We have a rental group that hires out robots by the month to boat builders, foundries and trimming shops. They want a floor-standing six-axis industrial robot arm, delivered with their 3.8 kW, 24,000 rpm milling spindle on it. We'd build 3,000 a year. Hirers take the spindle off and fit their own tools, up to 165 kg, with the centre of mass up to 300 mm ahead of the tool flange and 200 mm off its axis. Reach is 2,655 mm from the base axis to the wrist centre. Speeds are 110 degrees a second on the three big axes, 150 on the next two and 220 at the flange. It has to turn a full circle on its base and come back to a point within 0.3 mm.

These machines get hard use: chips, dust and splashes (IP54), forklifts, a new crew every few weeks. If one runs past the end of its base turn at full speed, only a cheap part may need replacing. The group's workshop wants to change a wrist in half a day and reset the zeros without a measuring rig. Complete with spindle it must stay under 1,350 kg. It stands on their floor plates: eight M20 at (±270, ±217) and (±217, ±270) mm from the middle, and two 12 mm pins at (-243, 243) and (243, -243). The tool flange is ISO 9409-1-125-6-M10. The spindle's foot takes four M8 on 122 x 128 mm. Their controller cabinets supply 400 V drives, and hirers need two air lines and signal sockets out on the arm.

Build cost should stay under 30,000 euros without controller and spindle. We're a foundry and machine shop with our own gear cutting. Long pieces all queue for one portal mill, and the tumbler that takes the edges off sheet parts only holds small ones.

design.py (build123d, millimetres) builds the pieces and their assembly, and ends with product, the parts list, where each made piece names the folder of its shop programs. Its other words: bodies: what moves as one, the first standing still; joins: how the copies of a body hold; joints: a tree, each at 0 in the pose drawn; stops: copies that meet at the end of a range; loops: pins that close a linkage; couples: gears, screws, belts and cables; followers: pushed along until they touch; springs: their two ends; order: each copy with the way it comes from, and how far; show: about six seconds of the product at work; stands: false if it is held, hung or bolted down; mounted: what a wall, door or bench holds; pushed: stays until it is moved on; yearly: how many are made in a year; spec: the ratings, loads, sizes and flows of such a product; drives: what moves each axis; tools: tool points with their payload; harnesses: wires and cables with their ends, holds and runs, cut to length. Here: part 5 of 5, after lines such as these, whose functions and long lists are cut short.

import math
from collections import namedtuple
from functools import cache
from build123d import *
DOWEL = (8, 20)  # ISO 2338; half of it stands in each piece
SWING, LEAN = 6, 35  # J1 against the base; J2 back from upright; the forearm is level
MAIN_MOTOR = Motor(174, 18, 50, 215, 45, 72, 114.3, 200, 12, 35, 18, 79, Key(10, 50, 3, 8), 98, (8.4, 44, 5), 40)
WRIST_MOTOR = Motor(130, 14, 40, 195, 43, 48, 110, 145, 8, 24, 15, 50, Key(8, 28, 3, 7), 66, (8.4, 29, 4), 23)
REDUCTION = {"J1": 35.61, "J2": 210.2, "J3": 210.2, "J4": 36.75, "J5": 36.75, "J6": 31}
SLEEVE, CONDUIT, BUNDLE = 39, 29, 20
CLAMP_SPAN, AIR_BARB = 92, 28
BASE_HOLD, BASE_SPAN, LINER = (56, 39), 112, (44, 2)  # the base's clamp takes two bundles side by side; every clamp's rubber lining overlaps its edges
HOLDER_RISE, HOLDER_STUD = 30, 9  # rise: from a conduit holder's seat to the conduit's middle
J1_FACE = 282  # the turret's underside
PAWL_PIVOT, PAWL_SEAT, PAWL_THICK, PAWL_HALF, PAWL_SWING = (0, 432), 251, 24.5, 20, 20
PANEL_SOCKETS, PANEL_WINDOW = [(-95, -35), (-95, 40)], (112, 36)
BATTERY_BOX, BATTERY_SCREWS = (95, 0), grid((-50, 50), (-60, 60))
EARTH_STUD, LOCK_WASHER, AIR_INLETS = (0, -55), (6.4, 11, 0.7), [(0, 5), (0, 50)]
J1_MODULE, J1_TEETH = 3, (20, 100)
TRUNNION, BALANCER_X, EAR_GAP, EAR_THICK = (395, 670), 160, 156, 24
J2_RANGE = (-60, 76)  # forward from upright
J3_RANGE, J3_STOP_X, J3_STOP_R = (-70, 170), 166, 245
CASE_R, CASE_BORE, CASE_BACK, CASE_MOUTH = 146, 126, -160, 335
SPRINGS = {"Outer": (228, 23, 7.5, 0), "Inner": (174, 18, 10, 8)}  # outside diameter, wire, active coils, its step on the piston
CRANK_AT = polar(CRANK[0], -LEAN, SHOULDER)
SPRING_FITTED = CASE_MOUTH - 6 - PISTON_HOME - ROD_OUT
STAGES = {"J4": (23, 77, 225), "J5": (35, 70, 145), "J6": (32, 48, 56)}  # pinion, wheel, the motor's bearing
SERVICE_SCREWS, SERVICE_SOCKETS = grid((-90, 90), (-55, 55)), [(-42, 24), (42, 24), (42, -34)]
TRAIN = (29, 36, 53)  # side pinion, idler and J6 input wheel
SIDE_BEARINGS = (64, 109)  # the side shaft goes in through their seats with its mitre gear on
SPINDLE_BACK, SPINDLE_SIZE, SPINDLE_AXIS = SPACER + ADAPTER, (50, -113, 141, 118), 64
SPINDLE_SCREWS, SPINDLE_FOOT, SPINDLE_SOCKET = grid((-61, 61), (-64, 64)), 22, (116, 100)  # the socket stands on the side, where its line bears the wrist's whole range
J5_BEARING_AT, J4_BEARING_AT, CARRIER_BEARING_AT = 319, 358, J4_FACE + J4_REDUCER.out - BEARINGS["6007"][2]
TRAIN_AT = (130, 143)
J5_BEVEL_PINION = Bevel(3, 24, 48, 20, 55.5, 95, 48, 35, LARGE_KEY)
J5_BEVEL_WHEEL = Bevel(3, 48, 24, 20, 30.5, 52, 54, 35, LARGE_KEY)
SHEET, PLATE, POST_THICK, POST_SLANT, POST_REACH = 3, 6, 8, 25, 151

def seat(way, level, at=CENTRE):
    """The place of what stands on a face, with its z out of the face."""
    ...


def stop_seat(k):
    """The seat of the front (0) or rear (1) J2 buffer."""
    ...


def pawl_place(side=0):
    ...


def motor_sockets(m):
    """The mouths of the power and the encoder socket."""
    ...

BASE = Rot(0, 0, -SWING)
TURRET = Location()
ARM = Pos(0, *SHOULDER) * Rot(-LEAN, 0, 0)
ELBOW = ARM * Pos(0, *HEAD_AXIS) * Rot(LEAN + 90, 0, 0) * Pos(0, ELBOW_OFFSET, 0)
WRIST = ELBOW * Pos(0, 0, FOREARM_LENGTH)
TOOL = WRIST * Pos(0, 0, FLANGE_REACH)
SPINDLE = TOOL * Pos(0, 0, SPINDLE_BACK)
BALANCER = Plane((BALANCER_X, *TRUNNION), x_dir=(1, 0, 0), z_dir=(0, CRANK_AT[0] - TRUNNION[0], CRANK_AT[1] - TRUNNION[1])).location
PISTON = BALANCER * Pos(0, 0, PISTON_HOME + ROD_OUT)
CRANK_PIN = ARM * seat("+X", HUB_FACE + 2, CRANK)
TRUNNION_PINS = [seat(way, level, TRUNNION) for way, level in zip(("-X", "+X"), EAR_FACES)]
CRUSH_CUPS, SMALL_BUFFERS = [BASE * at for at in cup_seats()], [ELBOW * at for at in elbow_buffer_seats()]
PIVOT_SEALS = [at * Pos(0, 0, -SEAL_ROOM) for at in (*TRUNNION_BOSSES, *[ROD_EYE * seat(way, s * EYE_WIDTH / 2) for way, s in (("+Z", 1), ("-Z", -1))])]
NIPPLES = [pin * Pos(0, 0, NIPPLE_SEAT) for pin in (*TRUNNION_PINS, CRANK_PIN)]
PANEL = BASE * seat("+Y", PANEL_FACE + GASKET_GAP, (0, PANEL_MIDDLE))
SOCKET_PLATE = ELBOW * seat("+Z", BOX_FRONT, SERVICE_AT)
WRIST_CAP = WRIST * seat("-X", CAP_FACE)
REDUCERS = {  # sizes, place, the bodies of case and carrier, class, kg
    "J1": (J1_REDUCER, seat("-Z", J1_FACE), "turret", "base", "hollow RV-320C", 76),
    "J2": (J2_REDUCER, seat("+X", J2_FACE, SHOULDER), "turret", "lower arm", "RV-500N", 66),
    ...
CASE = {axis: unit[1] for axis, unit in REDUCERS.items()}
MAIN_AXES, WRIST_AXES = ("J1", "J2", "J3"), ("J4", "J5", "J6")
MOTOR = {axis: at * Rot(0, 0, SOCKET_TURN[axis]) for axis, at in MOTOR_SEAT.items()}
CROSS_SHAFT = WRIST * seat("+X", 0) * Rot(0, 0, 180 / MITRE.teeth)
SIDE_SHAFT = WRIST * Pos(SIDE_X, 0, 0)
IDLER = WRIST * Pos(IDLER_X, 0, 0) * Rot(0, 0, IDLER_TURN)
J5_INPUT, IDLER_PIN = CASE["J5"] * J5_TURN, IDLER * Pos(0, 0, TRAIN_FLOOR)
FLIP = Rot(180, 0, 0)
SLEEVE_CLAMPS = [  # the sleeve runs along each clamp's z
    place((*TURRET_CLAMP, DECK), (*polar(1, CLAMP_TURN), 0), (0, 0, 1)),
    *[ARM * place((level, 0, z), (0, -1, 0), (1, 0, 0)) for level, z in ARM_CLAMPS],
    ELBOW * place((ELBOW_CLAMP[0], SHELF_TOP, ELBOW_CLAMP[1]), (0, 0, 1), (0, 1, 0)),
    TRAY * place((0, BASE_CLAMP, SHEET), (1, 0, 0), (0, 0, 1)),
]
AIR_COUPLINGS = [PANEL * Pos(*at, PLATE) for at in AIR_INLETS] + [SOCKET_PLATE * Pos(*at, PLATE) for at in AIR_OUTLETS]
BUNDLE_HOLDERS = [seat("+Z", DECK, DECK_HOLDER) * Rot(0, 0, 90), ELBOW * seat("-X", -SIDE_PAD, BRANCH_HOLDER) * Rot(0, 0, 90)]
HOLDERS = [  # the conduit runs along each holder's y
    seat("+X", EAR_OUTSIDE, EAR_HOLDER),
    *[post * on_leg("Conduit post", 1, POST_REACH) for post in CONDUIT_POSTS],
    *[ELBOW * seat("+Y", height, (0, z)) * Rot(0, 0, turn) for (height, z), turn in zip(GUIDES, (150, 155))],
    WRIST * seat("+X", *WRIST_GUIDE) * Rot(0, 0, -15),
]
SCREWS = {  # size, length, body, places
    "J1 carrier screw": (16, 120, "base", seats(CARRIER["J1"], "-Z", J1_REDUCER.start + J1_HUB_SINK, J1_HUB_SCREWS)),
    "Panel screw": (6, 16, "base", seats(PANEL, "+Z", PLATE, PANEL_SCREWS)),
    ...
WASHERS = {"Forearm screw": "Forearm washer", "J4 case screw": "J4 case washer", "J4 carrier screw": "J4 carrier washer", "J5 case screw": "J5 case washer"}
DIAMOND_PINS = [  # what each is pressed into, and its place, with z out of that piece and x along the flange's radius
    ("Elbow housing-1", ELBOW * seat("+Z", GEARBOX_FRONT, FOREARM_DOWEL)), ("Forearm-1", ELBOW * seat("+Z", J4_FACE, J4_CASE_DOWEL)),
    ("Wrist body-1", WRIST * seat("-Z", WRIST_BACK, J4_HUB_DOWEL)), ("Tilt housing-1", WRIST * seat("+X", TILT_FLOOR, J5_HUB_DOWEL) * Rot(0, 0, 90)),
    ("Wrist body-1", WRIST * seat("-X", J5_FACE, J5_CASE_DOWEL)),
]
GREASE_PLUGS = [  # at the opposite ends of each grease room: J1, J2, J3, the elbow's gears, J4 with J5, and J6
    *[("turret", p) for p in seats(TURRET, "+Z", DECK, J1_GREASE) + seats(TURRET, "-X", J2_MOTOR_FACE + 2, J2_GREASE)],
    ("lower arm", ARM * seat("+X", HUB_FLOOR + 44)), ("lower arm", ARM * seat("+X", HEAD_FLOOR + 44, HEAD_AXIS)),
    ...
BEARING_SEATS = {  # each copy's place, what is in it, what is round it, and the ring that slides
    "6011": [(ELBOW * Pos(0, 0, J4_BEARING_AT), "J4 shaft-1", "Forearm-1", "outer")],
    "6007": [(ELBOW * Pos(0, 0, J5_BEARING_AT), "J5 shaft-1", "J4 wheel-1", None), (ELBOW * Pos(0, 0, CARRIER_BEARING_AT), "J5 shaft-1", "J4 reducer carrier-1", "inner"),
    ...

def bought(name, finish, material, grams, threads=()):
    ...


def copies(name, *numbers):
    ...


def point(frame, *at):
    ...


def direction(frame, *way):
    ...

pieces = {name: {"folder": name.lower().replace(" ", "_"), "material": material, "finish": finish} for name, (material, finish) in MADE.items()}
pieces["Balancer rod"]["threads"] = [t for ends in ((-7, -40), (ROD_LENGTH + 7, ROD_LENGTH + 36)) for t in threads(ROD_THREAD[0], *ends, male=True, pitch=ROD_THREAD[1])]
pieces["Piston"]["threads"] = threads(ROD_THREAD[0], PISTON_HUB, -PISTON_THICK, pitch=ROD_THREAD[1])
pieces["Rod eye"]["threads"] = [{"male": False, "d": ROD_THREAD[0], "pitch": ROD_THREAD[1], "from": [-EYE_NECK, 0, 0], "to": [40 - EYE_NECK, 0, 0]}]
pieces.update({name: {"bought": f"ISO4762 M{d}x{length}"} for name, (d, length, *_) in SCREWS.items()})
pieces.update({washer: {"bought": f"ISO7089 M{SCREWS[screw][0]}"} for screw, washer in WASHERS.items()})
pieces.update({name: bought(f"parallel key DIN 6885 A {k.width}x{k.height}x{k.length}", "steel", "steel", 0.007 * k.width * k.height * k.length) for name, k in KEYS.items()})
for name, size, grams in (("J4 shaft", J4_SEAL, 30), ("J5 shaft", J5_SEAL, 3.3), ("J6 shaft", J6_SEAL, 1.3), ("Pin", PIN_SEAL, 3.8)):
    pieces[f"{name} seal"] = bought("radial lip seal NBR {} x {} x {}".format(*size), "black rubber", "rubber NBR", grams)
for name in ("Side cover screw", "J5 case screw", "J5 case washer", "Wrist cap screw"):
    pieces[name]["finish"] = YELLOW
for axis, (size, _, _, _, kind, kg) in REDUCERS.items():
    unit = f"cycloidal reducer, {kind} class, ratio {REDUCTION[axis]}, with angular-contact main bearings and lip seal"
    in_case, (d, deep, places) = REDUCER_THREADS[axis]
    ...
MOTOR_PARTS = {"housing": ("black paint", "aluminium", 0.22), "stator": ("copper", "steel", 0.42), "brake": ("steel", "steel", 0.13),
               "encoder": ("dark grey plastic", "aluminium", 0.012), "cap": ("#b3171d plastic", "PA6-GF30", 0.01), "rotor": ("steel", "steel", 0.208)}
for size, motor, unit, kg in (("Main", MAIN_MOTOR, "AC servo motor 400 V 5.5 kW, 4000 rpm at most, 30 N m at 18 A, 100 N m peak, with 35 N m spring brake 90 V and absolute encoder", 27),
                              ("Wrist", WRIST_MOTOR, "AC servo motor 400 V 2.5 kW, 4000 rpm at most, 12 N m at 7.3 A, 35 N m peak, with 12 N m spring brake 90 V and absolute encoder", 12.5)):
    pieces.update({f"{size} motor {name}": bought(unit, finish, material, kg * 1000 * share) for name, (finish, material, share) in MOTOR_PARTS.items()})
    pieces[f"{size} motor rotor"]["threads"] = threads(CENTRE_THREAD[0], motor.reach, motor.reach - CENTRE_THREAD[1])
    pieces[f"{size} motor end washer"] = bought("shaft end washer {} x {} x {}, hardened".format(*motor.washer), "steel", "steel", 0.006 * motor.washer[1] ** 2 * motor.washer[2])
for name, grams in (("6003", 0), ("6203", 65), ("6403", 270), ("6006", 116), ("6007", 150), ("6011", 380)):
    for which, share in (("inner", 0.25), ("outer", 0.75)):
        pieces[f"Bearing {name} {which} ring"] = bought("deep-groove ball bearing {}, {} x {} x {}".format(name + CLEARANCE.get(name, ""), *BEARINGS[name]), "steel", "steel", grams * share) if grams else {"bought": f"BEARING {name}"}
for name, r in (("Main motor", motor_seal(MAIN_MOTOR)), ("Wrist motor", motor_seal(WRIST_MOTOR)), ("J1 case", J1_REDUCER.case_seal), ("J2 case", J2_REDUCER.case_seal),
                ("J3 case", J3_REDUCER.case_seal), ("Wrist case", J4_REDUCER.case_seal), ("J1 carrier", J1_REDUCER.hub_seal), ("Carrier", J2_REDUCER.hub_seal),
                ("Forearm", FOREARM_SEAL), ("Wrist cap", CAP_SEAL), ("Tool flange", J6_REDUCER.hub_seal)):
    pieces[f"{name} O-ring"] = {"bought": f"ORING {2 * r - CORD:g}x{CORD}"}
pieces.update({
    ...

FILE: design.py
    "Diamond pin": bought("diamond locating pin {} x {}, hardened and ground, shank p6".format(*DOWEL), "steel", "steel", 7),
})


def motor_parts(axis, *names):
    size, k = ("Main", MAIN_AXES.index(axis) + 1) if axis in MAIN_AXES else ("Wrist", WRIST_AXES.index(axis) + 1)
    return [f"{size} motor {name}-{k}" for name in names or MOTOR_PARTS]


def case_parts(axis):
    return [f"{axis} reducer case-1", *copies(f"{axis} main bearing", 1, 2)]


def carrier_parts(axis):
    return [f"{axis} reducer carrier-1", *copies(f"{axis} cycloid disc", 1, 2)]


def rings(name, k=1):
    return [f"Bearing {name} inner ring-{k}", f"Bearing {name} outer ring-{k}"]


bodies = {
    "base": ["Base-1"],
    "stop pawl": ["Stop pawl-1"],
    "turret": ["Turret-1", "Lip seal-1", "J2 buffer-1", "J2 buffer-2", "Trunnion pin-1", "Trunnion pin-2", "Balancer guard-1", "J1 case O-ring-1", "J2 case O-ring-1", "Sleeve clamp-1", "Bundle holder-1", "Conduit holder-1",
               *copies("Grease nipple", 1, 2)],
    "lower arm": ["Lower arm-1", "Crank pin-1", "Grease nipple-3", "Cable cover-1", *copies("Carrier O-ring", 1, 2), *copies("Sleeve clamp", 2, 3), *copies("Conduit post", 1, 2), *copies("Conduit holder", 2, 3)],
    "elbow": ["Elbow housing-1", "Forearm-1", "J3 case O-ring-1", "Wrist case O-ring-1", "Sleeve clamp-4", "Elbow guard-1", "Clamp shelf-1", "Encoder guard-1", "Socket plate-1",
              *copies("Service socket", 1, 2, 3), *copies("Air coupling", 3, 4), *copies("Coupling nut", 3, 4), *copies("Conduit holder", 4, 5), "Bundle holder-2", "Forearm O-ring-1", "Bore circlip-1", *copies("J4 shaft seal", 1, 2), *copies("Small buffer", 1, 2)],
    "wrist": ["Wrist body-1", "Wrist side cover-1", "Bearing cartridge-1", "Cartridge circlip-1", "Bevel spacer-1", "Bearing spacer-1", "Carrier O-ring-3", "Wrist case O-ring-2", "Conduit holder-6"],
    "tilt housing": ["Tilt housing-1", "Wrist cap-1", "Idler pin-1", "Carrier O-ring-4", "Wrist cap O-ring-1"],
    "flange": ["Tool flange-1", "Tool flange O-ring-1", "Tool spacer-1", "Tool dowel-1", "Spindle adapter-1", *copies("Dowel", 1, 2), "Spindle body-1", "Spindle head-1"],
    "spindle": ["Spindle shaft-1"],
    "balancer": ["Balancer case-1", "Balancer cover-1", "Guide tube-1", "Rod bush-1", "Rod bush-2", "Pin bush-1", "Pin bush-2", *copies("Pin seal", 1, 2), *copies("Thrust washer", 1, 2), "Outer spring-1", "Inner spring-1"],
    "balancer rod": ["Balancer rod-1", "Piston-1", "Rod eye-1", "Pin bush-3", "Pin bush-4", *copies("Pin seal", 3, 4)],
    "centre gear": ["Centre gear-1", "J1 input gear-1"],
    "J1 rotor": ["J1 pinion-1"],
    "J2 rotor": ["J2 input gear-1"],
    "J3 rotor": ["J3 input gear-1"],
    **{f"{axis} rotor": [f"{axis} pinion-1"] for axis in WRIST_AXES},
    "J4 shaft": ["J4 shaft-1", "J4 wheel-1", "Wheel key-1", "Large key-1", "J5 shaft seal-1"],
    "J5 shaft": ["J5 shaft-1", "J5 wheel-1", "Wheel key-2", "Steady bush-1", "J6 shaft seal-1"],
    "J6 shaft": ["J6 shaft-1", "J6 wheel-1", "Small key-1"],
    "J5 input": ["J5 bevel wheel-1", "J5 input gear-1"],
    "cross shaft": ["Cross shaft-1", *copies("Mitre gear", 2, 3), *copies("Mitre key", 2, 3)],
    "side shaft": ["Side shaft-1", "Mitre gear-4", "Side pinion-1", "Mitre key-4", "Small key-2"],
    "idler": ["Idler gear-1"],
    "J6 input": ["J6 input wheel-1", "J6 input gear-1"],
}
for axis, (_, _, case_body, carrier_body, *_) in REDUCERS.items():
    bodies[case_body] += case_parts(axis)
    bodies[carrier_body] += carrier_parts(axis)
    bodies["turret" if axis in ("J1", "J2") else "elbow"] += motor_parts(axis, "housing", "stator", "brake", "encoder", "cap", "O-ring")
    bodies[f"{axis} rotor"] += motor_parts(axis, "rotor", "end washer")
for name, (_, _, body, _) in SCREWS.items():
    bodies[body] += copies(name) + [copy.replace(name, WASHERS[name]) for copy in copies(name) if name in WASHERS]
for k, (body, _) in enumerate(GREASE_PLUGS, 1):
    bodies[body].append(f"Grease plug-{k}")
ON_BEVEL_SHAFT, ON_MITRE_SHAFT = ["J5 bevel pinion-1", "Large key-2", *copies("Needle bearing", 1, 2)], ["Mitre gear-1", "Mitre key-1"]
# Keys are tight (P9) in their shafts
pressed = [
    ("Guide tube-1", "Balancer cover-1"), *[(f"{name} bush-{k}", host) for name, host in (("Rod", "Guide tube-1"), ("Tube", "Cable tube-1")) for k in (1, 2)],
    ("Cable tube-1", "Base-1"), ("Lip seal-1", "Turret-1"), ("Idler pin-1", "Tilt housing-1"),
    ("Tool dowel-1", "Tool flange-1"), ("Dowel-1", "Spindle adapter-1"), ("Dowel-2", "Spindle adapter-1"),
    *[pair for name in ("Pin bush", "Pin seal") for pair in zip(copies(name, 1, 2, 3, 4), ["Balancer case-1"] * 2 + ["Rod eye-1"] * 2)],
    *[(copy, "J5 bevel shaft-1") for copy in ON_BEVEL_SHAFT], *[(copy, "J6 mitre shaft-1") for copy in ON_MITRE_SHAFT],
    ("J5 bevel wheel-1", "J5 input gear-1"), ("J6 input wheel-1", "J6 input gear-1"), ("J4 shaft seal-1", "Forearm-1"), ("J4 shaft seal-2", "Forearm-1"),
    *[(copy, bodies[name][0]) for name in ("J4 shaft", "J5 shaft", "J6 shaft", "cross shaft", "side shaft") for copy in bodies[name][1:]],
]
for body, more in {"J4 shaft": ["J4 input gear-1", "J4 wheel circlip-1"], "J5 shaft": ["J5 wheel circlip-1", "J5 spline sleeve-1", "J5 bevel shaft-1", *ON_BEVEL_SHAFT, "Large circlip-1"], "J5 input": ["Large circlip-2"],
                   "J6 shaft": ["Support washer-1", "J6 spline sleeve-1", "J6 mitre shaft-1", *ON_MITRE_SHAFT, *copies("Thrust bearing", 1, 2), "Mitre shim-1", *copies("Small circlip", 1, 2, 7)],
                   "cross shaft": copies("Small circlip", 3, 4), "side shaft": ["Mitre shim-2", "Thrust bearing-3", "Small circlip-5"], "tilt housing": ["Small circlip-6"]}.items():
    bodies[body] += more


def carry(copy, host):
    next((body for body in bodies.values() if host in body), bodies["base"]).append(copy)


for name, fitted in BEARING_SEATS.items():
    for k, (_, *hosts, sliding) in enumerate(fitted, 1):
        for race, host, which in zip(rings(name, k), hosts, ("inner", "outer")):
            carry(race, host)
            if which != sliding:
                pressed.append((race, host))
for k, (host, _) in enumerate(DIAMOND_PINS, 1):
    carry(f"Diamond pin-{k}", host)
    pressed.append((f"Diamond pin-{k}", host))
LINED = [*[(f"Sleeve clamp liner-{k}", f"Sleeve clamp-{k}") for k in (1, 2, 3, 4)], ("Base clamp liner-1", "Base clamp-1")]
for pair in LINED:
    carry(*pair)


def hinge(name, on, frame, moves=None, limits=None, pose=0):
    return {"name": name, "type": "hinge", "on": on, "moves": moves or name, "at": point(frame, 0, 0, 0), "axis": direction(frame, 0, 0, 1),
            **({"range": [v - pose for v in limits]} if limits else {})}

# J3 counts from square to the lower arm. J1, J2 and J3 meet their stops 2 degrees past their ranges
joints = [
    hinge("J1", "base", Pos(0, 0, J1_FACE), "turret", (-180, 180), SWING),
    hinge("J2", "turret", CASE["J2"], "lower arm", J2_RANGE, -LEAN),
    hinge("J3", "lower arm", CASE["J3"] * FLIP, "elbow", J3_RANGE, -LEAN),
    hinge("J4", "elbow", CASE["J4"], "wrist", (-360, 360)),
    hinge("J5", "wrist", CASE["J5"], "tilt housing", (-125, 125)),
    hinge("J6", "tilt housing", CASE["J6"], "flange", (-360, 360)),
    hinge("spindle", "flange", SPINDLE * seat("+Y", 0, (0, SPINDLE_AXIS))),
    hinge("stop pawl", "base", BASE * pawl_place(), limits=(-PAWL_SWING, PAWL_SWING)),
    hinge("balancer", "turret", BALANCER * seat("+X", 0)),
    {"name": "balancer rod", "type": "slide", "on": "balancer", "moves": "balancer rod", "at": point(BALANCER, 0, 0, CASE_MOUTH), "axis": direction(BALANCER, 0, 0, 1)},
    hinge("centre gear", "turret", Pos(0, 0, J1_FACE)),
    hinge("J1 rotor", "turret", MOTOR["J1"] * FLIP),
    hinge("J2 rotor", "turret", MOTOR["J2"]),
    *[hinge(f"{axis} rotor", "elbow", MOTOR[axis]) for axis in ("J3", *WRIST_AXES)],
    *[hinge(f"{axis} shaft", "elbow", ELBOW * Pos(0, 0, J5_BEARING_AT)) for axis in WRIST_AXES],
    hinge("J5 input", "wrist", CASE["J5"]),
    hinge("cross shaft", "tilt housing", CROSS_SHAFT),
    hinge("side shaft", "tilt housing", SIDE_SHAFT * Pos(0, 0, SIDE_BEARINGS[0])),
    hinge("idler", "tilt housing", IDLER * Pos(0, 0, TRAIN_AT[0])),
    hinge("J6 input", "tilt housing", CASE["J6"]),
]


def couple(follows, drive, ratio, *between, **more):
    return {"follows": follows, "drive": drive, "ratio": ratio, "between": list(between), **more}


# With nested shafts, the motors of J5 and J6 also turn whenever an earlier wrist axis does; each couple and each "with" names one axis only
couples = [
    *[couple(follows, axis, sign * REDUCTION[axis], f"{axis} input gear-1", f"{axis} reducer carrier-1", unit=True)
      for axis, follows, sign in (("J1", "centre gear", -1), ("J2", "J2 rotor", 1), ("J3", "J3 rotor", 1), ("J4", "J4 shaft", 1), ("J5", "J5 input", 1), ("J6", "J6 input", 1))],
    couple("J1 rotor", "centre gear", -J1_TEETH[1] / J1_TEETH[0], "J1 pinion-1", "Centre gear-1"),
    couple("J5 shaft", "J5 input", J5_BEVEL_WHEEL.teeth / J5_BEVEL_PINION.teeth, "J5 bevel pinion-1", "J5 bevel wheel-1"),
    couple("idler", "J6 input", -TRAIN[2] / TRAIN[1], "Idler gear-1", "J6 input wheel-1"),
    couple("side shaft", "idler", -TRAIN[1] / TRAIN[0], "Side pinion-1", "Idler gear-1"),
    couple("cross shaft", "side shaft", -1, "Mitre gear-3", "Mitre gear-4"),
    couple("J6 shaft", "cross shaft", 1, "Mitre gear-1", "Mitre gear-2"),
    *[couple(f"{axis} rotor", f"{axis} shaft", -wheel / pinion, f"{axis} pinion-1", f"{axis} wheel-1") for axis, (pinion, wheel, _) in STAGES.items()],
]
# Rated and peak N m, degrees a second. Rated is the reducer's; a main motor gives J2 and J3 5000 N m at 80% efficiency.
# With the full payload 350 ahead of the flange, J3 holds 4450 N m, and the balancer leaves J2 4760 at worst.
RATINGS = {"J1": (3100, 7800, 110), "J2": (4900, 11000, 110), "J3": (4900, 11000, 110), "J4": (980, 2450, 150), "J5": (980, 2450, 150), "J6": (600, 1500, 220)}
drives = [{"joint": axis, "by": motor_parts(axis, "stator", "rotor"), "rated": rated, "peak": peak, "speed": speed, "brake": True, **({"with": f"J{int(axis[1]) - 1}"} if axis in ("J5", "J6") else {})}
          for axis, (rated, peak, speed) in RATINGS.items()]
drives.append({"joint": "spindle", "by": ["Spindle body-1", "Spindle shaft-1"], "rated": 3, "peak": 4, "speed": 144000})


def put(names, frame=TURRET, *moves):
    """A step of assembly; the moves lead from its place outward, in the frame's axes."""
    names, moves = [names] if isinstance(names, str) else names, [direction(frame, *(move if isinstance(move, tuple) else (0, 0, move))) for move in moves]
    if len(moves) == 1:
        return {"put": names, "from": list(Vector(*moves[0]).normalized()), "travel": round(Vector(*moves[0]).length)}
    return {"put": names, **({"path": moves} if moves else {})}


def fasten(name, first=1, last=None, reach=2):
    d, length, _, places = SCREWS[name]
    return put(copies(name)[first - 1:last], places[first - 1], length + reach)


def fasten_from_side(name, frame):
    """Each washer and screw of a ring comes in from the side, then along its axis."""
    _, length, _, places = SCREWS[name]
    spots = [frame.inverse() * at for at in places]
    return [put(f"{piece}-{k}", frame, lift * direction(at, 0, 0, 1)[2], (at.position.X, at.position.Y, 0))
            for k, at in enumerate(spots, 1) for piece, lift in ((WASHERS[name], 3), (name, length + 2))]


def diamond_pin(k):
    return put(f"Diamond pin-{k}", DIAMOND_PINS[k - 1][1], 15)


def group(name, steps, frame, *moves):
    return [{"group": name, "steps": steps}, put(f"@{name}", frame, *moves)]


def reducer_parts(axis):
    return [*case_parts(axis), *carrier_parts(axis), *([] if axis in ("J2", "J3") else [f"{axis} input gear-1"])]


def sealed_reducer(axis, case_seal, hub_seal):
    return [put(reducer_parts(axis)), put(case_seal, CASE[axis], -100), put(hub_seal, CASE[axis], 30)]


def fit_motor(axis, pinion):
    steps = [put(parts, MOTOR[axis], 100) for parts in (motor_parts(axis, "O-ring"), pinion, motor_parts(axis, "end washer"))]
    return group(f"{axis} motor", [put(motor_parts(axis)), *steps, fasten(f"{axis} pinion screw")], MOTOR[axis], -120)


def keyed(name, keys, frame):
    return [put(name), put(keys, frame, (20, 0, 0))]


def bushed(*numbers):
    return [put(f"Pin {name}-{k}", PIVOT_SEALS[k - 1], 30) for k in numbers for name in ("bush", "seal")]


def lined_clamp(k, *moves):
    rubber, steel = LINED[k - 1]
    return group(f"clamp {k}", [put(steel), put(rubber, SLEEVE_CLAMPS[k - 1], (0, -50, 0))], *moves)


LEFT, RIGHT = (250, 0, 0), (-250, 0, 0)
# A press closes the balancer's cover on its springs. The wrist's side cover and the J6 reducer go on with flange sealant, which is not drawn
order = [
    put("Base-1"), put("Cable tube-1", TURRET, 60), put("Tube bush-1", BASE, -60, (0, 560, 0)),
    put(copies("Crush cup", 1, 2), BASE, 60), fasten("Crush cup screw", 1, 1), fasten("Crush cup screw", 2), put("Stop pawl-1", BASE, 50), put("Pawl screw-1", BASE, 50),
    *group("J1 reducer", sealed_reducer("J1", "J1 case O-ring-1", "J1 carrier O-ring-1"), TURRET, 200), fasten("J1 carrier screw"), put("Centre gear-1", TURRET, 60), fasten("Centre gear screw"),
    *group("turret", [put("Turret-1"), put("Lip seal-1", TURRET, -130)], TURRET, 180), fasten("J1 case screw"), put("Tube bush-2", TURRET, 100, (-30, 30, 0), 420),
    *[put(f"Grease plug-{k}", TURRET, 520) for k in (1, 2)],
    *fit_motor("J1", "J1 pinion-1"), fasten("J1 motor screw"),
    *[put(f"J2 buffer-{k + 1}", stop_seat(k), 20) for k in (0, 1)],
    *group("J2 reducer", sealed_reducer("J2", "J2 case O-ring-1", "Carrier O-ring-1"), TURRET, LEFT), fasten("J2 case screw"),
    put("Lower arm-1", TURRET, (400, 0, 0)), fasten("J2 carrier screw"), *fit_motor("J2", "J2 input gear-1"), fasten("J2 motor screw"),
    *group("balancer", [
        put("Balancer case-1"), *bushed(1, 2),
        *group("piston rod", [put("Balancer rod-1"), put("Piston-1", BALANCER, -50)], BALANCER, 450),
        put("Inner spring-1", BALANCER, 560), put("Outer spring-1", BALANCER, 560),
        *group("balancer cover", [put("Balancer cover-1"), put("Guide tube-1", BALANCER, -70), put("Rod bush-1", BALANCER, 50), put("Rod bush-2", BALANCER, -50)], BALANCER, 400), fasten("Balancer cover screw"),
        *group("rod eye", [put("Rod eye-1"), *bushed(3, 4)], BALANCER, 50),
    ], BALANCER, -110, (0, 200, -60), (0, 100, -450)),
    put(copies("Thrust washer", 1, 2), TURRET, 120), put("Trunnion pin-1", TRUNNION_PINS[0], 60), put("Trunnion pin-2", TRUNNION_PINS[1], 60), fasten("Trunnion screw", 1, 4), fasten("Trunnion screw", 5),
    put("Crank pin-1", CRANK_PIN, 200), fasten("Crank pin screw"), *[put(f"Grease nipple-{k}", at, 16) for k, at in enumerate(NIPPLES, 1)],
    put("Balancer guard-1", TURRET, (0, -4, 0), (120, 0, 0)), fasten("Balancer guard screw"),
    *group("elbow", [
        put("Elbow housing-1"), *[put(f"Small buffer-{k}", SMALL_BUFFERS[k - 1], 18) for k in (1, 2)],
        *group("J3 reducer", sealed_reducer("J3", "J3 case O-ring-1", "Carrier O-ring-2"), ELBOW, LEFT), fasten("J3 case screw"),
        *fit_motor("J3", "J3 input gear-1"), fasten("J3 motor screw"),
    ], ELBOW, RIGHT), fasten("J3 carrier screw"),
    diamond_pin(1), *group("forearm", [
        put("Forearm-1"), diamond_pin(2), put("Forearm O-ring-1", ELBOW, -30), put("J4 shaft seal-1", ELBOW, -60), put("J4 shaft seal-2", ELBOW, 40),
        *group("J4 shaft", [*keyed("J4 shaft-1", "Large key-1", ELBOW), put("J5 shaft seal-1", ELBOW, 10)], ELBOW, 600),
        put(rings("6011"), ELBOW, -60), put("Bore circlip-1", ELBOW, -40), put("Wheel key-1", ELBOW, (6, 0, 0), (0, 0, -30)), put("J4 wheel-1", ELBOW, -60), put(rings("6007"), ELBOW, -60), put("J4 wheel circlip-1", ELBOW, -40),
        *group("J5 shaft", [put("J5 shaft-1"), put("Steady bush-1", ELBOW, 250), put("J6 shaft seal-1", ELBOW, 20)], ELBOW, 700),
        put("Wheel key-2", ELBOW, (6, 0, 0), (0, 0, -30)), put("J5 wheel-1", ELBOW, -60),
        put("J6 shaft-1", ELBOW, -760), put(rings("6203"), ELBOW, -50), put("J5 wheel circlip-1", ELBOW, -40), put("Support washer-1", ELBOW, -40), put("Small key-1", ELBOW, (20, 0, 0)), put("J6 wheel-1", ELBOW, -40), put("Small circlip-7", ELBOW, -10),
    ], ELBOW, 120), *fasten_from_side("Forearm screw", ELBOW),
    *[step for k, axis in enumerate(WRIST_AXES) for step in (*fit_motor(axis, f"{axis} pinion-1"), fasten("Wrist motor screw", 4 * k + 1, 4 * k + 4, 40))],
    *group("J4 reducer", [*sealed_reducer("J4", "Wrist case O-ring-1", "Carrier O-ring-3"), put(rings("6007", 2), ELBOW, 20)], ELBOW, 150), *fasten_from_side("J4 case screw", ELBOW),
    put("J6 spline sleeve-1", WRIST, 30), put("J5 spline sleeve-1", WRIST, 80),
    *group("wrist", [
        put("Wrist body-1"), diamond_pin(3), diamond_pin(5),
        *group("cross shaft", [*keyed("Cross shaft-1", "Mitre key-3", CROSS_SHAFT), put("Mitre gear-2", CROSS_SHAFT, 60), put(rings("6403"), CROSS_SHAFT, 30), put("Small circlip-4", CROSS_SHAFT, 10)], WRIST, LEFT),
        *group("J5 reducer", [*sealed_reducer("J5", "Wrist case O-ring-2", "Carrier O-ring-4"), put("J5 bevel wheel-1", J5_INPUT, -40), put("Large circlip-2", J5_INPUT, -10)], WRIST, RIGHT),
        put([copy.replace("screw", "washer") for copy in copies("J5 case screw")], WRIST, (10, 0, 0)), fasten("J5 case screw"),
        put(rings("6203", 2), CROSS_SHAFT, -50), put("Mitre key-2", CROSS_SHAFT, (20, 0, 0)), put("Mitre gear-3", CROSS_SHAFT, -40), put("Small circlip-3", CROSS_SHAFT, -10),  # the shaft's far end stands on the press's table
        put("Bearing spacer-1", WRIST, (60, 0, 0)), put("Wrist side cover-1", WRIST, (30, 0, 0)), fasten("Side cover screw"),
        *group("cartridge", [
            put("Bearing cartridge-1"),
            *group("bevel shaft", [put("J5 bevel shaft-1"), put(rings("6007", 3), WRIST, -50), put(rings("6007", 4), WRIST, 70)], WRIST, 150), put("Cartridge circlip-1", WRIST, 50),
            put("Large key-2", WRIST, (4, 0, 0), 50), put("J5 bevel pinion-1", WRIST, 50), put("Large circlip-1", WRIST, 10),
            put("Needle bearing-1", WRIST, -20), put("J6 mitre shaft-1", WRIST, 220), put("Needle bearing-2", WRIST, 50), put("Thrust bearing-1", WRIST, 40),
            put("Mitre key-1", WRIST, (20, 0, 0)), put("Mitre gear-1", WRIST, 35), put("Small circlip-1", WRIST, 10),
            put("Thrust bearing-2", WRIST, -90), put("Mitre shim-1", WRIST, -90), put("Small circlip-2", WRIST, -90), put("Bevel spacer-1", WRIST, 290),
        ], WRIST, -310), fasten("Cartridge screw"),
        *group("tilt housing", [put("Tilt housing-1"), diamond_pin(4), put("Idler pin-1", WRIST, 40)], WRIST, (-300, 0, 0)), fasten("J5 carrier screw"),
        *group("side shaft", [put("Side shaft-1"), put(rings("6006"), WRIST, -70), put("Mitre shim-2", WRIST, -40), put("Mitre key-4", WRIST, (20, 0, 0)), put("Mitre gear-4", WRIST, -35), put("Small circlip-5", WRIST, -10),
                              put(rings("6403", 2), WRIST, 40), put("Small key-2", WRIST, (20, 0, 0)), put("Side pinion-1", WRIST, 30), put("Thrust bearing-3", WRIST, 10)], WRIST, 140),
        *group("idler", [put("Idler gear-1"), put(rings("6003"), WRIST, -20)], WRIST, 30), put("Small circlip-6", WRIST, 10),
        put("Wrist cap O-ring-1", WRIST_CAP, 20), put("Wrist cap-1", WRIST_CAP, 20), fasten("Wrist cap screw"),
        *group("J6 reducer", [put(reducer_parts("J6")), put("J6 input wheel-1", WRIST, -30)], WRIST, 40), fasten("J6 case screw"),
        put("Tool flange O-ring-1", TOOL, 20),
        *group("tool flange", [put("Tool flange-1"), put("Tool dowel-1", TOOL, 20)], TOOL, 20), fasten("J6 carrier screw"),  # the flange lies on the press's table for its dowel
    ], WRIST, 130), *fasten_from_side("J4 carrier screw", ELBOW),
    *[put(f"Grease plug-{k}", at, 10) for k, (_, at) in enumerate(GREASE_PLUGS[2:], 3)],
    put("Clamp shelf-1", ELBOW, (30, 0, 0)), put("Elbow guard-1", ELBOW, (30, 0, 0)), fasten("Elbow bracket screw"), put("Encoder guard-1", ELBOW, -80), fasten("Encoder guard screw"),
    *group("socket plate", [put("Socket plate-1"), put(copies("Service socket", 1, 2, 3), ELBOW, 30), fasten("Service socket screw"),
                            put(copies("Air coupling", 3, 4), ELBOW, 40), put(copies("Coupling nut", 3, 4), ELBOW, -30)], ELBOW, 30), fasten("Socket plate screw"),
    put("Cable tray-1", BASE, 4, (0, 620, 0)), *lined_clamp(5, BASE, 45, (0, 220, 0)), *[step for k, at in enumerate(SLEEVE_CLAMPS[:4], 1) for step in lined_clamp(k, at, (0, 30, 0))],
    *[fasten(f"{name} clamp screw") for name in ("Base", "Turret", "Arm", "Elbow")], put(copies("Driver plug", 1, 2), BASE, 15), put("Cable cover-1", ARM, (60, 0, 0)), fasten("Cable cover screw"),
    put("Panel gasket-1", PANEL, 20),
    *group("panel", [put("Connector panel-1"), put(["Panel socket-1", "Panel socket-2", "Battery box-1"], PANEL, 70), fasten("Panel socket screw"), put("Earth lock washer-1", PANEL, -10), fasten("Earth screw"),
                     put(copies("Air coupling", 1, 2), PANEL, 40), put(copies("Coupling nut", 1, 2), PANEL, -30)], PANEL, 80), fasten("Panel screw"),
    put("Tool spacer-1", TOOL, 50), put("Spindle adapter-1", TOOL, 30), fasten("Tool screw"), put(copies("Dowel", 1, 2), SPINDLE, 15),
    put(["Spindle body-1", "Spindle head-1", "Spindle shaft-1"], TOOL, 40), fasten("Spindle screw"),
    put(copies("Conduit post", 1, 2), ARM, (40, 0, 0)), fasten("Post screw"),
    *[put(f"{name} holder-{k}", at, 14) for name, places in (("Conduit", HOLDERS), ("Bundle", BUNDLE_HOLDERS)) for k, at in enumerate(places, 1)],
]


# ---- Wiring. Mains breaker, fuses, servo amplifiers, brake outputs and the two-channel stop circuit are in the controller's cabinet, which is left out.
# Power socket:  three phases 400 V and PE from one amplifier for each motor, at 1.66 N m/A: 18 A (60 peak) for J1 to J3, 7.3 A (21 peak) for J4 to J6;
#                90 V, 0.4 A from one brake output for each brake. A stop cuts both, and the brakes close by spring.
# Signal socket: 5 V, 0.3 A, a serial pair and the screen of each encoder; 24 V, 1 A and 15 signals for each service socket.
# Battery box:   6 V to all six encoders, by twin crimps in the signal socket, so that they count turns without the controller.
# Spindle line:  three phases 380 V, 8.3 A and the thermistor, from the spindle's own inverter.
#                Its loops at J1, J4 and J6 are lengthened to bear these axes' whole ranges; the air for the tool release is not piped
def way(frame, *places):
    return [point(frame, *at) for at in places]


def clamp(k):
    rise = (SLEEVE if k < 5 else BASE_HOLD[1]) - LINER[1]
    return {"by": LINED[k - 1][0], "at": point(SLEEVE_CLAMPS[k - 1], 0, rise / 2, 0), "along": direction(SLEEVE_CLAMPS[k - 1], 0, 0, 1)}


def holder(k, name="Conduit", places=HOLDERS):
    return {"by": f"{name} holder-{k}", "at": point(places[k - 1], 0, 0, HOLDER_RISE), "along": direction(places[k - 1], 0, 1, 0)}


def insert(plate, copy, frame, at, pins, amps=10):
    """The crimp side of a bulkhead socket, potted once it is wired."""
    return {"on": plate, "drawn": copy, "by": f"heavy-duty {pins}", "amps": amps, "at": point(frame, *at, PLATE - 16), "out": direction(frame, 0, 0, -1), "fitted_in_place": True, "keyed": "coding pins"}


def spindle_cable(start, end):
    cores = (("SP U", "red", 8.3), ("SP V", "white", 8.3), ("SP W", "black", 8.3), ("PE", "green-yellow", 0), ("PTC+", "brown", 0.01), ("PTC-", "blue", 0.01))
    return {"kind": "6x1.5 screened robot cable", "from": start, "to": end, "cores": [[net, str(n), str(n), colour, amps] for n, (net, colour, amps) in enumerate(cores, 1)]}


PLUG_EXITS = {"J1": (0, 1, 0), "J2": (0, -1, 0), "J3": (0, 0, -1), "J4": (0, 0, 1), "J5": (0, 0, 1), "J6": (0, 0, 1)}  # angled plugs, in the motor's frame
ENCODER_EXITS = {"J1": (0, 1, 0), "J2": (0, -1, 0), "J3": (0, -1, 0), "J4": (0, -1, 0), "J5": (0, -1, 0), "J6": (0, -1, 0)}
ends = {
    "power": insert("Connector panel-1", "Panel socket-1", PANEL, PANEL_SOCKETS[0], 40, 40),
    "signal": insert("Connector panel-1", "Panel socket-2", PANEL, PANEL_SOCKETS[1], 108),
    "battery": {"on": "Battery box-1", "by": "Deutsch 12", "at": point(PANEL, *BATTERY_BOX, PLATE - 52), "out": direction(PANEL, 0, 0, -1)},
    "earth": {"on": "Earth screw-1", "by": "ring M6", "at": point(PANEL, *EARTH_STUD, 0), "out": direction(PANEL, 0, 1, 0), "row": direction(PANEL, 0, 0, -1)},
    **{f"service {k}": insert("Socket plate-1", f"Service socket-{k}", SOCKET_PLATE, at, 24) for k, at in enumerate(SERVICE_SOCKETS, 1)},
    **{f"air {k}": {"on": f"Air coupling-{k}", "by": "fitting", "at": point(at, 0, 0, -AIR_BARB), "out": direction(at, 0, 0, -1)} for k, at in enumerate(AIR_COUPLINGS, 1)},
}
# Nothing thick twists through J1: supplies run as loose fine-stranded singles, which bear 720 degrees a metre or more, and signals in 4 mm screened cables, which bear 500.
# Each motor's branch is sleeved, and a shrink boot seals it to its plug
wires, cables = [["PE", "power.40", "earth.1", "6 mm2 green-yellow"]], []
for k, axis in enumerate(MOTOR):
    size, mm2, amps = (MAIN_MOTOR, 6, 18) if axis in MAIN_AXES else (WRIST_MOTOR, 1.5, 7.3)
    for name, part, plug, at, exits in zip(("power", "encoder"), ("housing", "cap"), (f"M{size.socket} 6", "M17 8"), motor_sockets(size), (PLUG_EXITS, ENCODER_EXITS)):
        ends[f"{axis} {name}"] = {"on": motor_parts(axis, part)[0], "by": plug, "at": point(MOTOR[axis], *at), "out": direction(MOTOR[axis], 1, 0, 0),
                                  "exit": direction(MOTOR[axis], *exits[axis]), "keyed": f"insert turned to coding position {k + 1}"}
    singles = [*[(f"{axis} {net}", mm2, colour, amps) for net, colour in zip("UVW", ("red", "white", "black"))], ("PE", mm2, "green-yellow", 0),
               (f"{axis} BK+", 0.5, "brown", 0.4), (f"{axis} BK-", 0.5, "blue", 0.4)]
    wires += [[net, f"power.{6 * k + n}", f"{axis} power.{n}", f"{section} mm2 flex 600 V {colour}", load] for n, (net, section, colour, load) in enumerate(singles, 1)]
    supplies = (("+5V", 0.5, "red", 0.3), ("0V", 0.5, "blue", 0.3), ("+6V", 0.25, "brown", 0.001), ("BAT 0V", 0.25, "white", 0.001))
    wires += [[net, f"signal.{7 * k + n}", f"{axis} encoder.{n}", f"{section} mm2 flex {colour}", load] for n, (net, section, colour, load) in enumerate(supplies, 1)]
    serial = ((f"{axis} SD+", "green", 0.05), (f"{axis} SD-", "yellow", 0.05), ("SCREEN", "grey", 0))
    cables += [
        {"kind": "3x0.14 screened robot cable, twisted pair and drain wire", "from": "signal", "to": f"{axis} encoder",
         "cores": [[net, str(7 * k + n), str(n), colour, load] for n, (net, colour, load) in enumerate(serial, 5)]},
        {"kind": "2x0.34 cable", "from": "battery", "to": "signal", "cores": [["+6V", str(k + 1), str(7 * k + 3), "red", 0.001], ["BAT 0V", str(k + 7), str(7 * k + 4), "black", 0.001]]},
    ]
for k in (1, 2, 3):
    wires += [[net, f"signal.{25 + 17 * k + n}", f"service {k}.{n}", f"0.5 mm2 flex {colour}", 1] for n, (net, colour) in enumerate((("+24V", "brown"), ("24V 0V", "blue")), 1)]
    cores = [[f"IO{15 * k + n - 17}", str(25 + 17 * k + n), str(n), ("white", "brown", "green")[n % 3], 0.05] for n in range(3, 18)]
    cables += [{"kind": "3x0.14 screened robot cable", "from": "signal", "to": f"service {k}", "cores": cores[n:n + 3]} for n in range(0, len(cores), 3)]
cables += [{"kind": "black PU hose 12x8", "d": 12, "from": f"air {k}", "to": f"air {k + 2}"} for k in (1, 2)]


def sleeved(*via):
    return {"via": list(via), "cover": "black sleeve"}


INTO_BAY = way(ELBOW, (135, 60, 150), (115, -12, 110), (45, -50, 125))  # between the J6 motor and the housing's web
harnesses = [
    {"name": "Arm", "after": "Cable tray-1", "ends": ends, "cables": cables,
     "holds": {"base": clamp(5), **{f"clamp {k}": clamp(k) for k in (1, 2, 3, 4)}, "deck": holder(1, "Bundle", BUNDLE_HOLDERS), "elbow": holder(2, "Bundle", BUNDLE_HOLDERS)},
     "runs": [
         *[{"via": [end, length, "base"], "cover": "ties"} for end, length in (("power", 265), ("signal", 245))], {"via": ["battery", 265, "signal"], "cover": "ties"},
         ["earth", 135, "power"], ["air 1", 220, "base"],
         ["air 2", 500, *way(BASE, (15, 360, 65), (70, 330, 75), (120, 375, 85), (70, 420, 95), (15, 375, 85)), "base"],  # the slack for the panel lies in a loop
         # Both bundles twist along J1 in the cable tube and over it, greased in loose sleeves
         sleeved("base", 1360, *way(TURRET, (-90, 150, 48), (-85, 30, 48), (-22, 0, 150), (-22, 0, 420), (-26, -5, 560), (-85, -35, 630), (-140, -58, 560), (-150, -58, 480)), "deck"),
         sleeved("base", 1090, *way(TURRET, (70, 150, 56), (70, 40, 56), (12, 0, 160), (12, 0, 420), (14, 0, 500), (65, -5, 565), (118, -15, 500), (165, -25, 435)), "clamp 1"),
         sleeved("deck", 320, *way(TURRET, (-335, -58, 520)), "J1 power"),
         sleeved("deck", 405, *way(TURRET, (-305, -50, 490), (-290, -35, 630)), "J1 encoder"),
         sleeved("deck", 440, *way(TURRET, (-325, -110, 435), (-265, -185, 480)), "J2 power"),
         sleeved("deck", 350, *way(TURRET, (-305, -90, 470), (-265, -175, 560)), "J2 encoder"),
         sleeved("clamp 1", 830, *way(TURRET, (300, -130, 435), (350, -205, 540), (370, -235, 670), (350, -215, 800)), "clamp 2",
                 540, *way(ARM, (266, 0, 490), (266, 0, 680)), "clamp 3",
                 745, *way(ELBOW, (305, -305, 30), (325, -225, -30), (345, -120, -55), (345, -35, -25), (330, 45, 55), (295, 90, 150)), "clamp 4",
                 560, *way(ELBOW, (90, 150, 188), (-80, 155, 200), (-170, 100, 250)), "elbow"),
         sleeved("clamp 4", 265, *way(ELBOW, (85, 160, 185)), "J6 power"),
         sleeved("clamp 4", 270, *way(ELBOW, (135, 120, 145), (145, 145, 60)), "J6 encoder"),
         sleeved("clamp 4", 530, *way(ELBOW, (90, 145, 170), (-120, 145, 170), (-200, 100, 150)), "J5 power"),
         sleeved("clamp 4", 485, *way(ELBOW, (90, 145, 160), (-100, 150, 50)), "J5 encoder"),
         sleeved("elbow", 255, "J4 power"),
         sleeved("elbow", 355, *way(ELBOW, (-170, -10, 140), (-168, 10, 50)), "J4 encoder"),
         sleeved("elbow", 370, *way(ELBOW, (-215, -70, 200), (-265, -160, 160)), "J3 power"),
         sleeved("elbow", 290, "J3 encoder"),
         *[sleeved("clamp 4", length, *INTO_BAY, f"service {k}") for k, length in enumerate((535, 530, 590), 1)],
         *[["clamp 4", length, *INTO_BAY, f"air {k}"] for k, length in enumerate((620, 640), 3)]],
     "wires": wires},
    {"name": "Spindle line", "after": "Post screw-2",
     "ends": {"inverter": {"by": "open", "at": [338, 40, 40], "out": [0, -1, 0.6]},
              "spindle": {"on": "Spindle body-1", "by": "M23 6", "at": point(SPINDLE, SPINDLE_SIZE[0] + 12, *SPINDLE_SOCKET), "out": direction(SPINDLE, 1, 0, 0), "exit": direction(SPINDLE, 0, 0, -1)}},
     "holds": {f"holder {k}": holder(k) for k in range(1, 7)},
     "runs": [
         # The two conduits meet in the first holder, which grips the end of each
         {"via": ["inverter", 1380, *way(TURRET, (335, -120, 85), (345, -300, 110), (300, -450, 170), (205, -440, 230), (215, -310, 220), (285, -170, 200), (340, -20, 215), (372, 60, 330)), "holder 1"], "cover": "orange conduit 21"},
         {"via": ["holder 1", 960, *way(TURRET, (355, 0, 550), (320, -105, 605), (310, -160, 690), (325, -160, 800), (370, -105, 885)), "holder 2", 464, "holder 3",
                  1260, *way(TURRET, (450, 400, 1520), (540, 450, 1700), (480, 350, 1860), (300, 200, 1950), (120, 90, 1955)), "holder 4",
                  620, *way(ELBOW, (-20, 205, 335), (10, 290, 360), (45, 270, 420), (25, 160, 510)), "holder 5",
                  940, *way(ELBOW, (-70, 105, 780), (-190, 90, 830), (-250, 160, 830), (-130, 215, 820), (30, 140, 790), (135, 35, 840)), "holder 6",
                  1210, *way(ELBOW, (260, 70, 1120), (390, 85, 1250), (300, 105, 1380), (120, 110, 1480)), "spindle"],
          "cover": "conduit 21"}],
     "cables": [spindle_cable("inverter", "spindle")]},
]
product = {
    "name": "Six-axis industrial robot arm, 165 kg payload, with milling spindle",
    "yearly": 3000,
    "pieces": pieces,
    "bodies": bodies,
    "joins": [[*pair, "press"] for pair in pressed] + [[*pair, "glue"] for pair in LINED],
    "joints": joints,
    "loops": [{"between": ["balancer rod", "lower arm"], "at": [BALANCER_X, *CRANK_AT], "axis": [1, 0, 0]}],
    "couples": couples,
    "followers": [{"joint": "stop pawl", "between": ["Stop pawl-1", "Turret-1"], "pushed": True}],
    "stops": [{"joint": "stop pawl", "at": s * PAWL_SWING, "between": ["Stop pawl-1", f"Crush cup-{k}"]} for k, s in ((1, 1), (2, -1))],
    "springs": [{"copy": f"{name} spring-1", "from": ["balancer", point(PISTON, 0, 0, SPRING_FITTED)], "to": ["balancer rod", point(PISTON, 0, 0, step)]} for name, (*_, step) in SPRINGS.items()],
    "drives": drives,
    "tools": [{"on": "Tool flange-1", "at": point(TOOL, 0, 0, 0), "payload_kg": 165}],  # the spindle and its adapter are part of it
    "harnesses": harnesses,
    "order": order,
    "show": [
        {"move": {"J1": -50, "J2": 60, "J3": 35, "J5": 25, "spindle": 720}, "seconds": 1.5},
        {"move": {"J1": 35, "spindle": 2160}, "seconds": 1.8},
        {"move": {"J1": 10, "J2": 78, "J3": 75, "J4": 80, "J5": -45, "J6": -60, "spindle": 3240}, "seconds": 1.4},
        {"move": {**dict.fromkeys(RATINGS, 0), "spindle": 3600}, "seconds": 1.5},
    ],
    "stands": False,
    "mounted": ["Base-1"],
    "spec": {"grams": 1190000, "volts": 400, "watts": 2500, "ip": 54, "mates": [["Tool flange-1", "PCD 125"]]},  # 1170 kg, and 20 kg of spindle, adapter and conduit
}
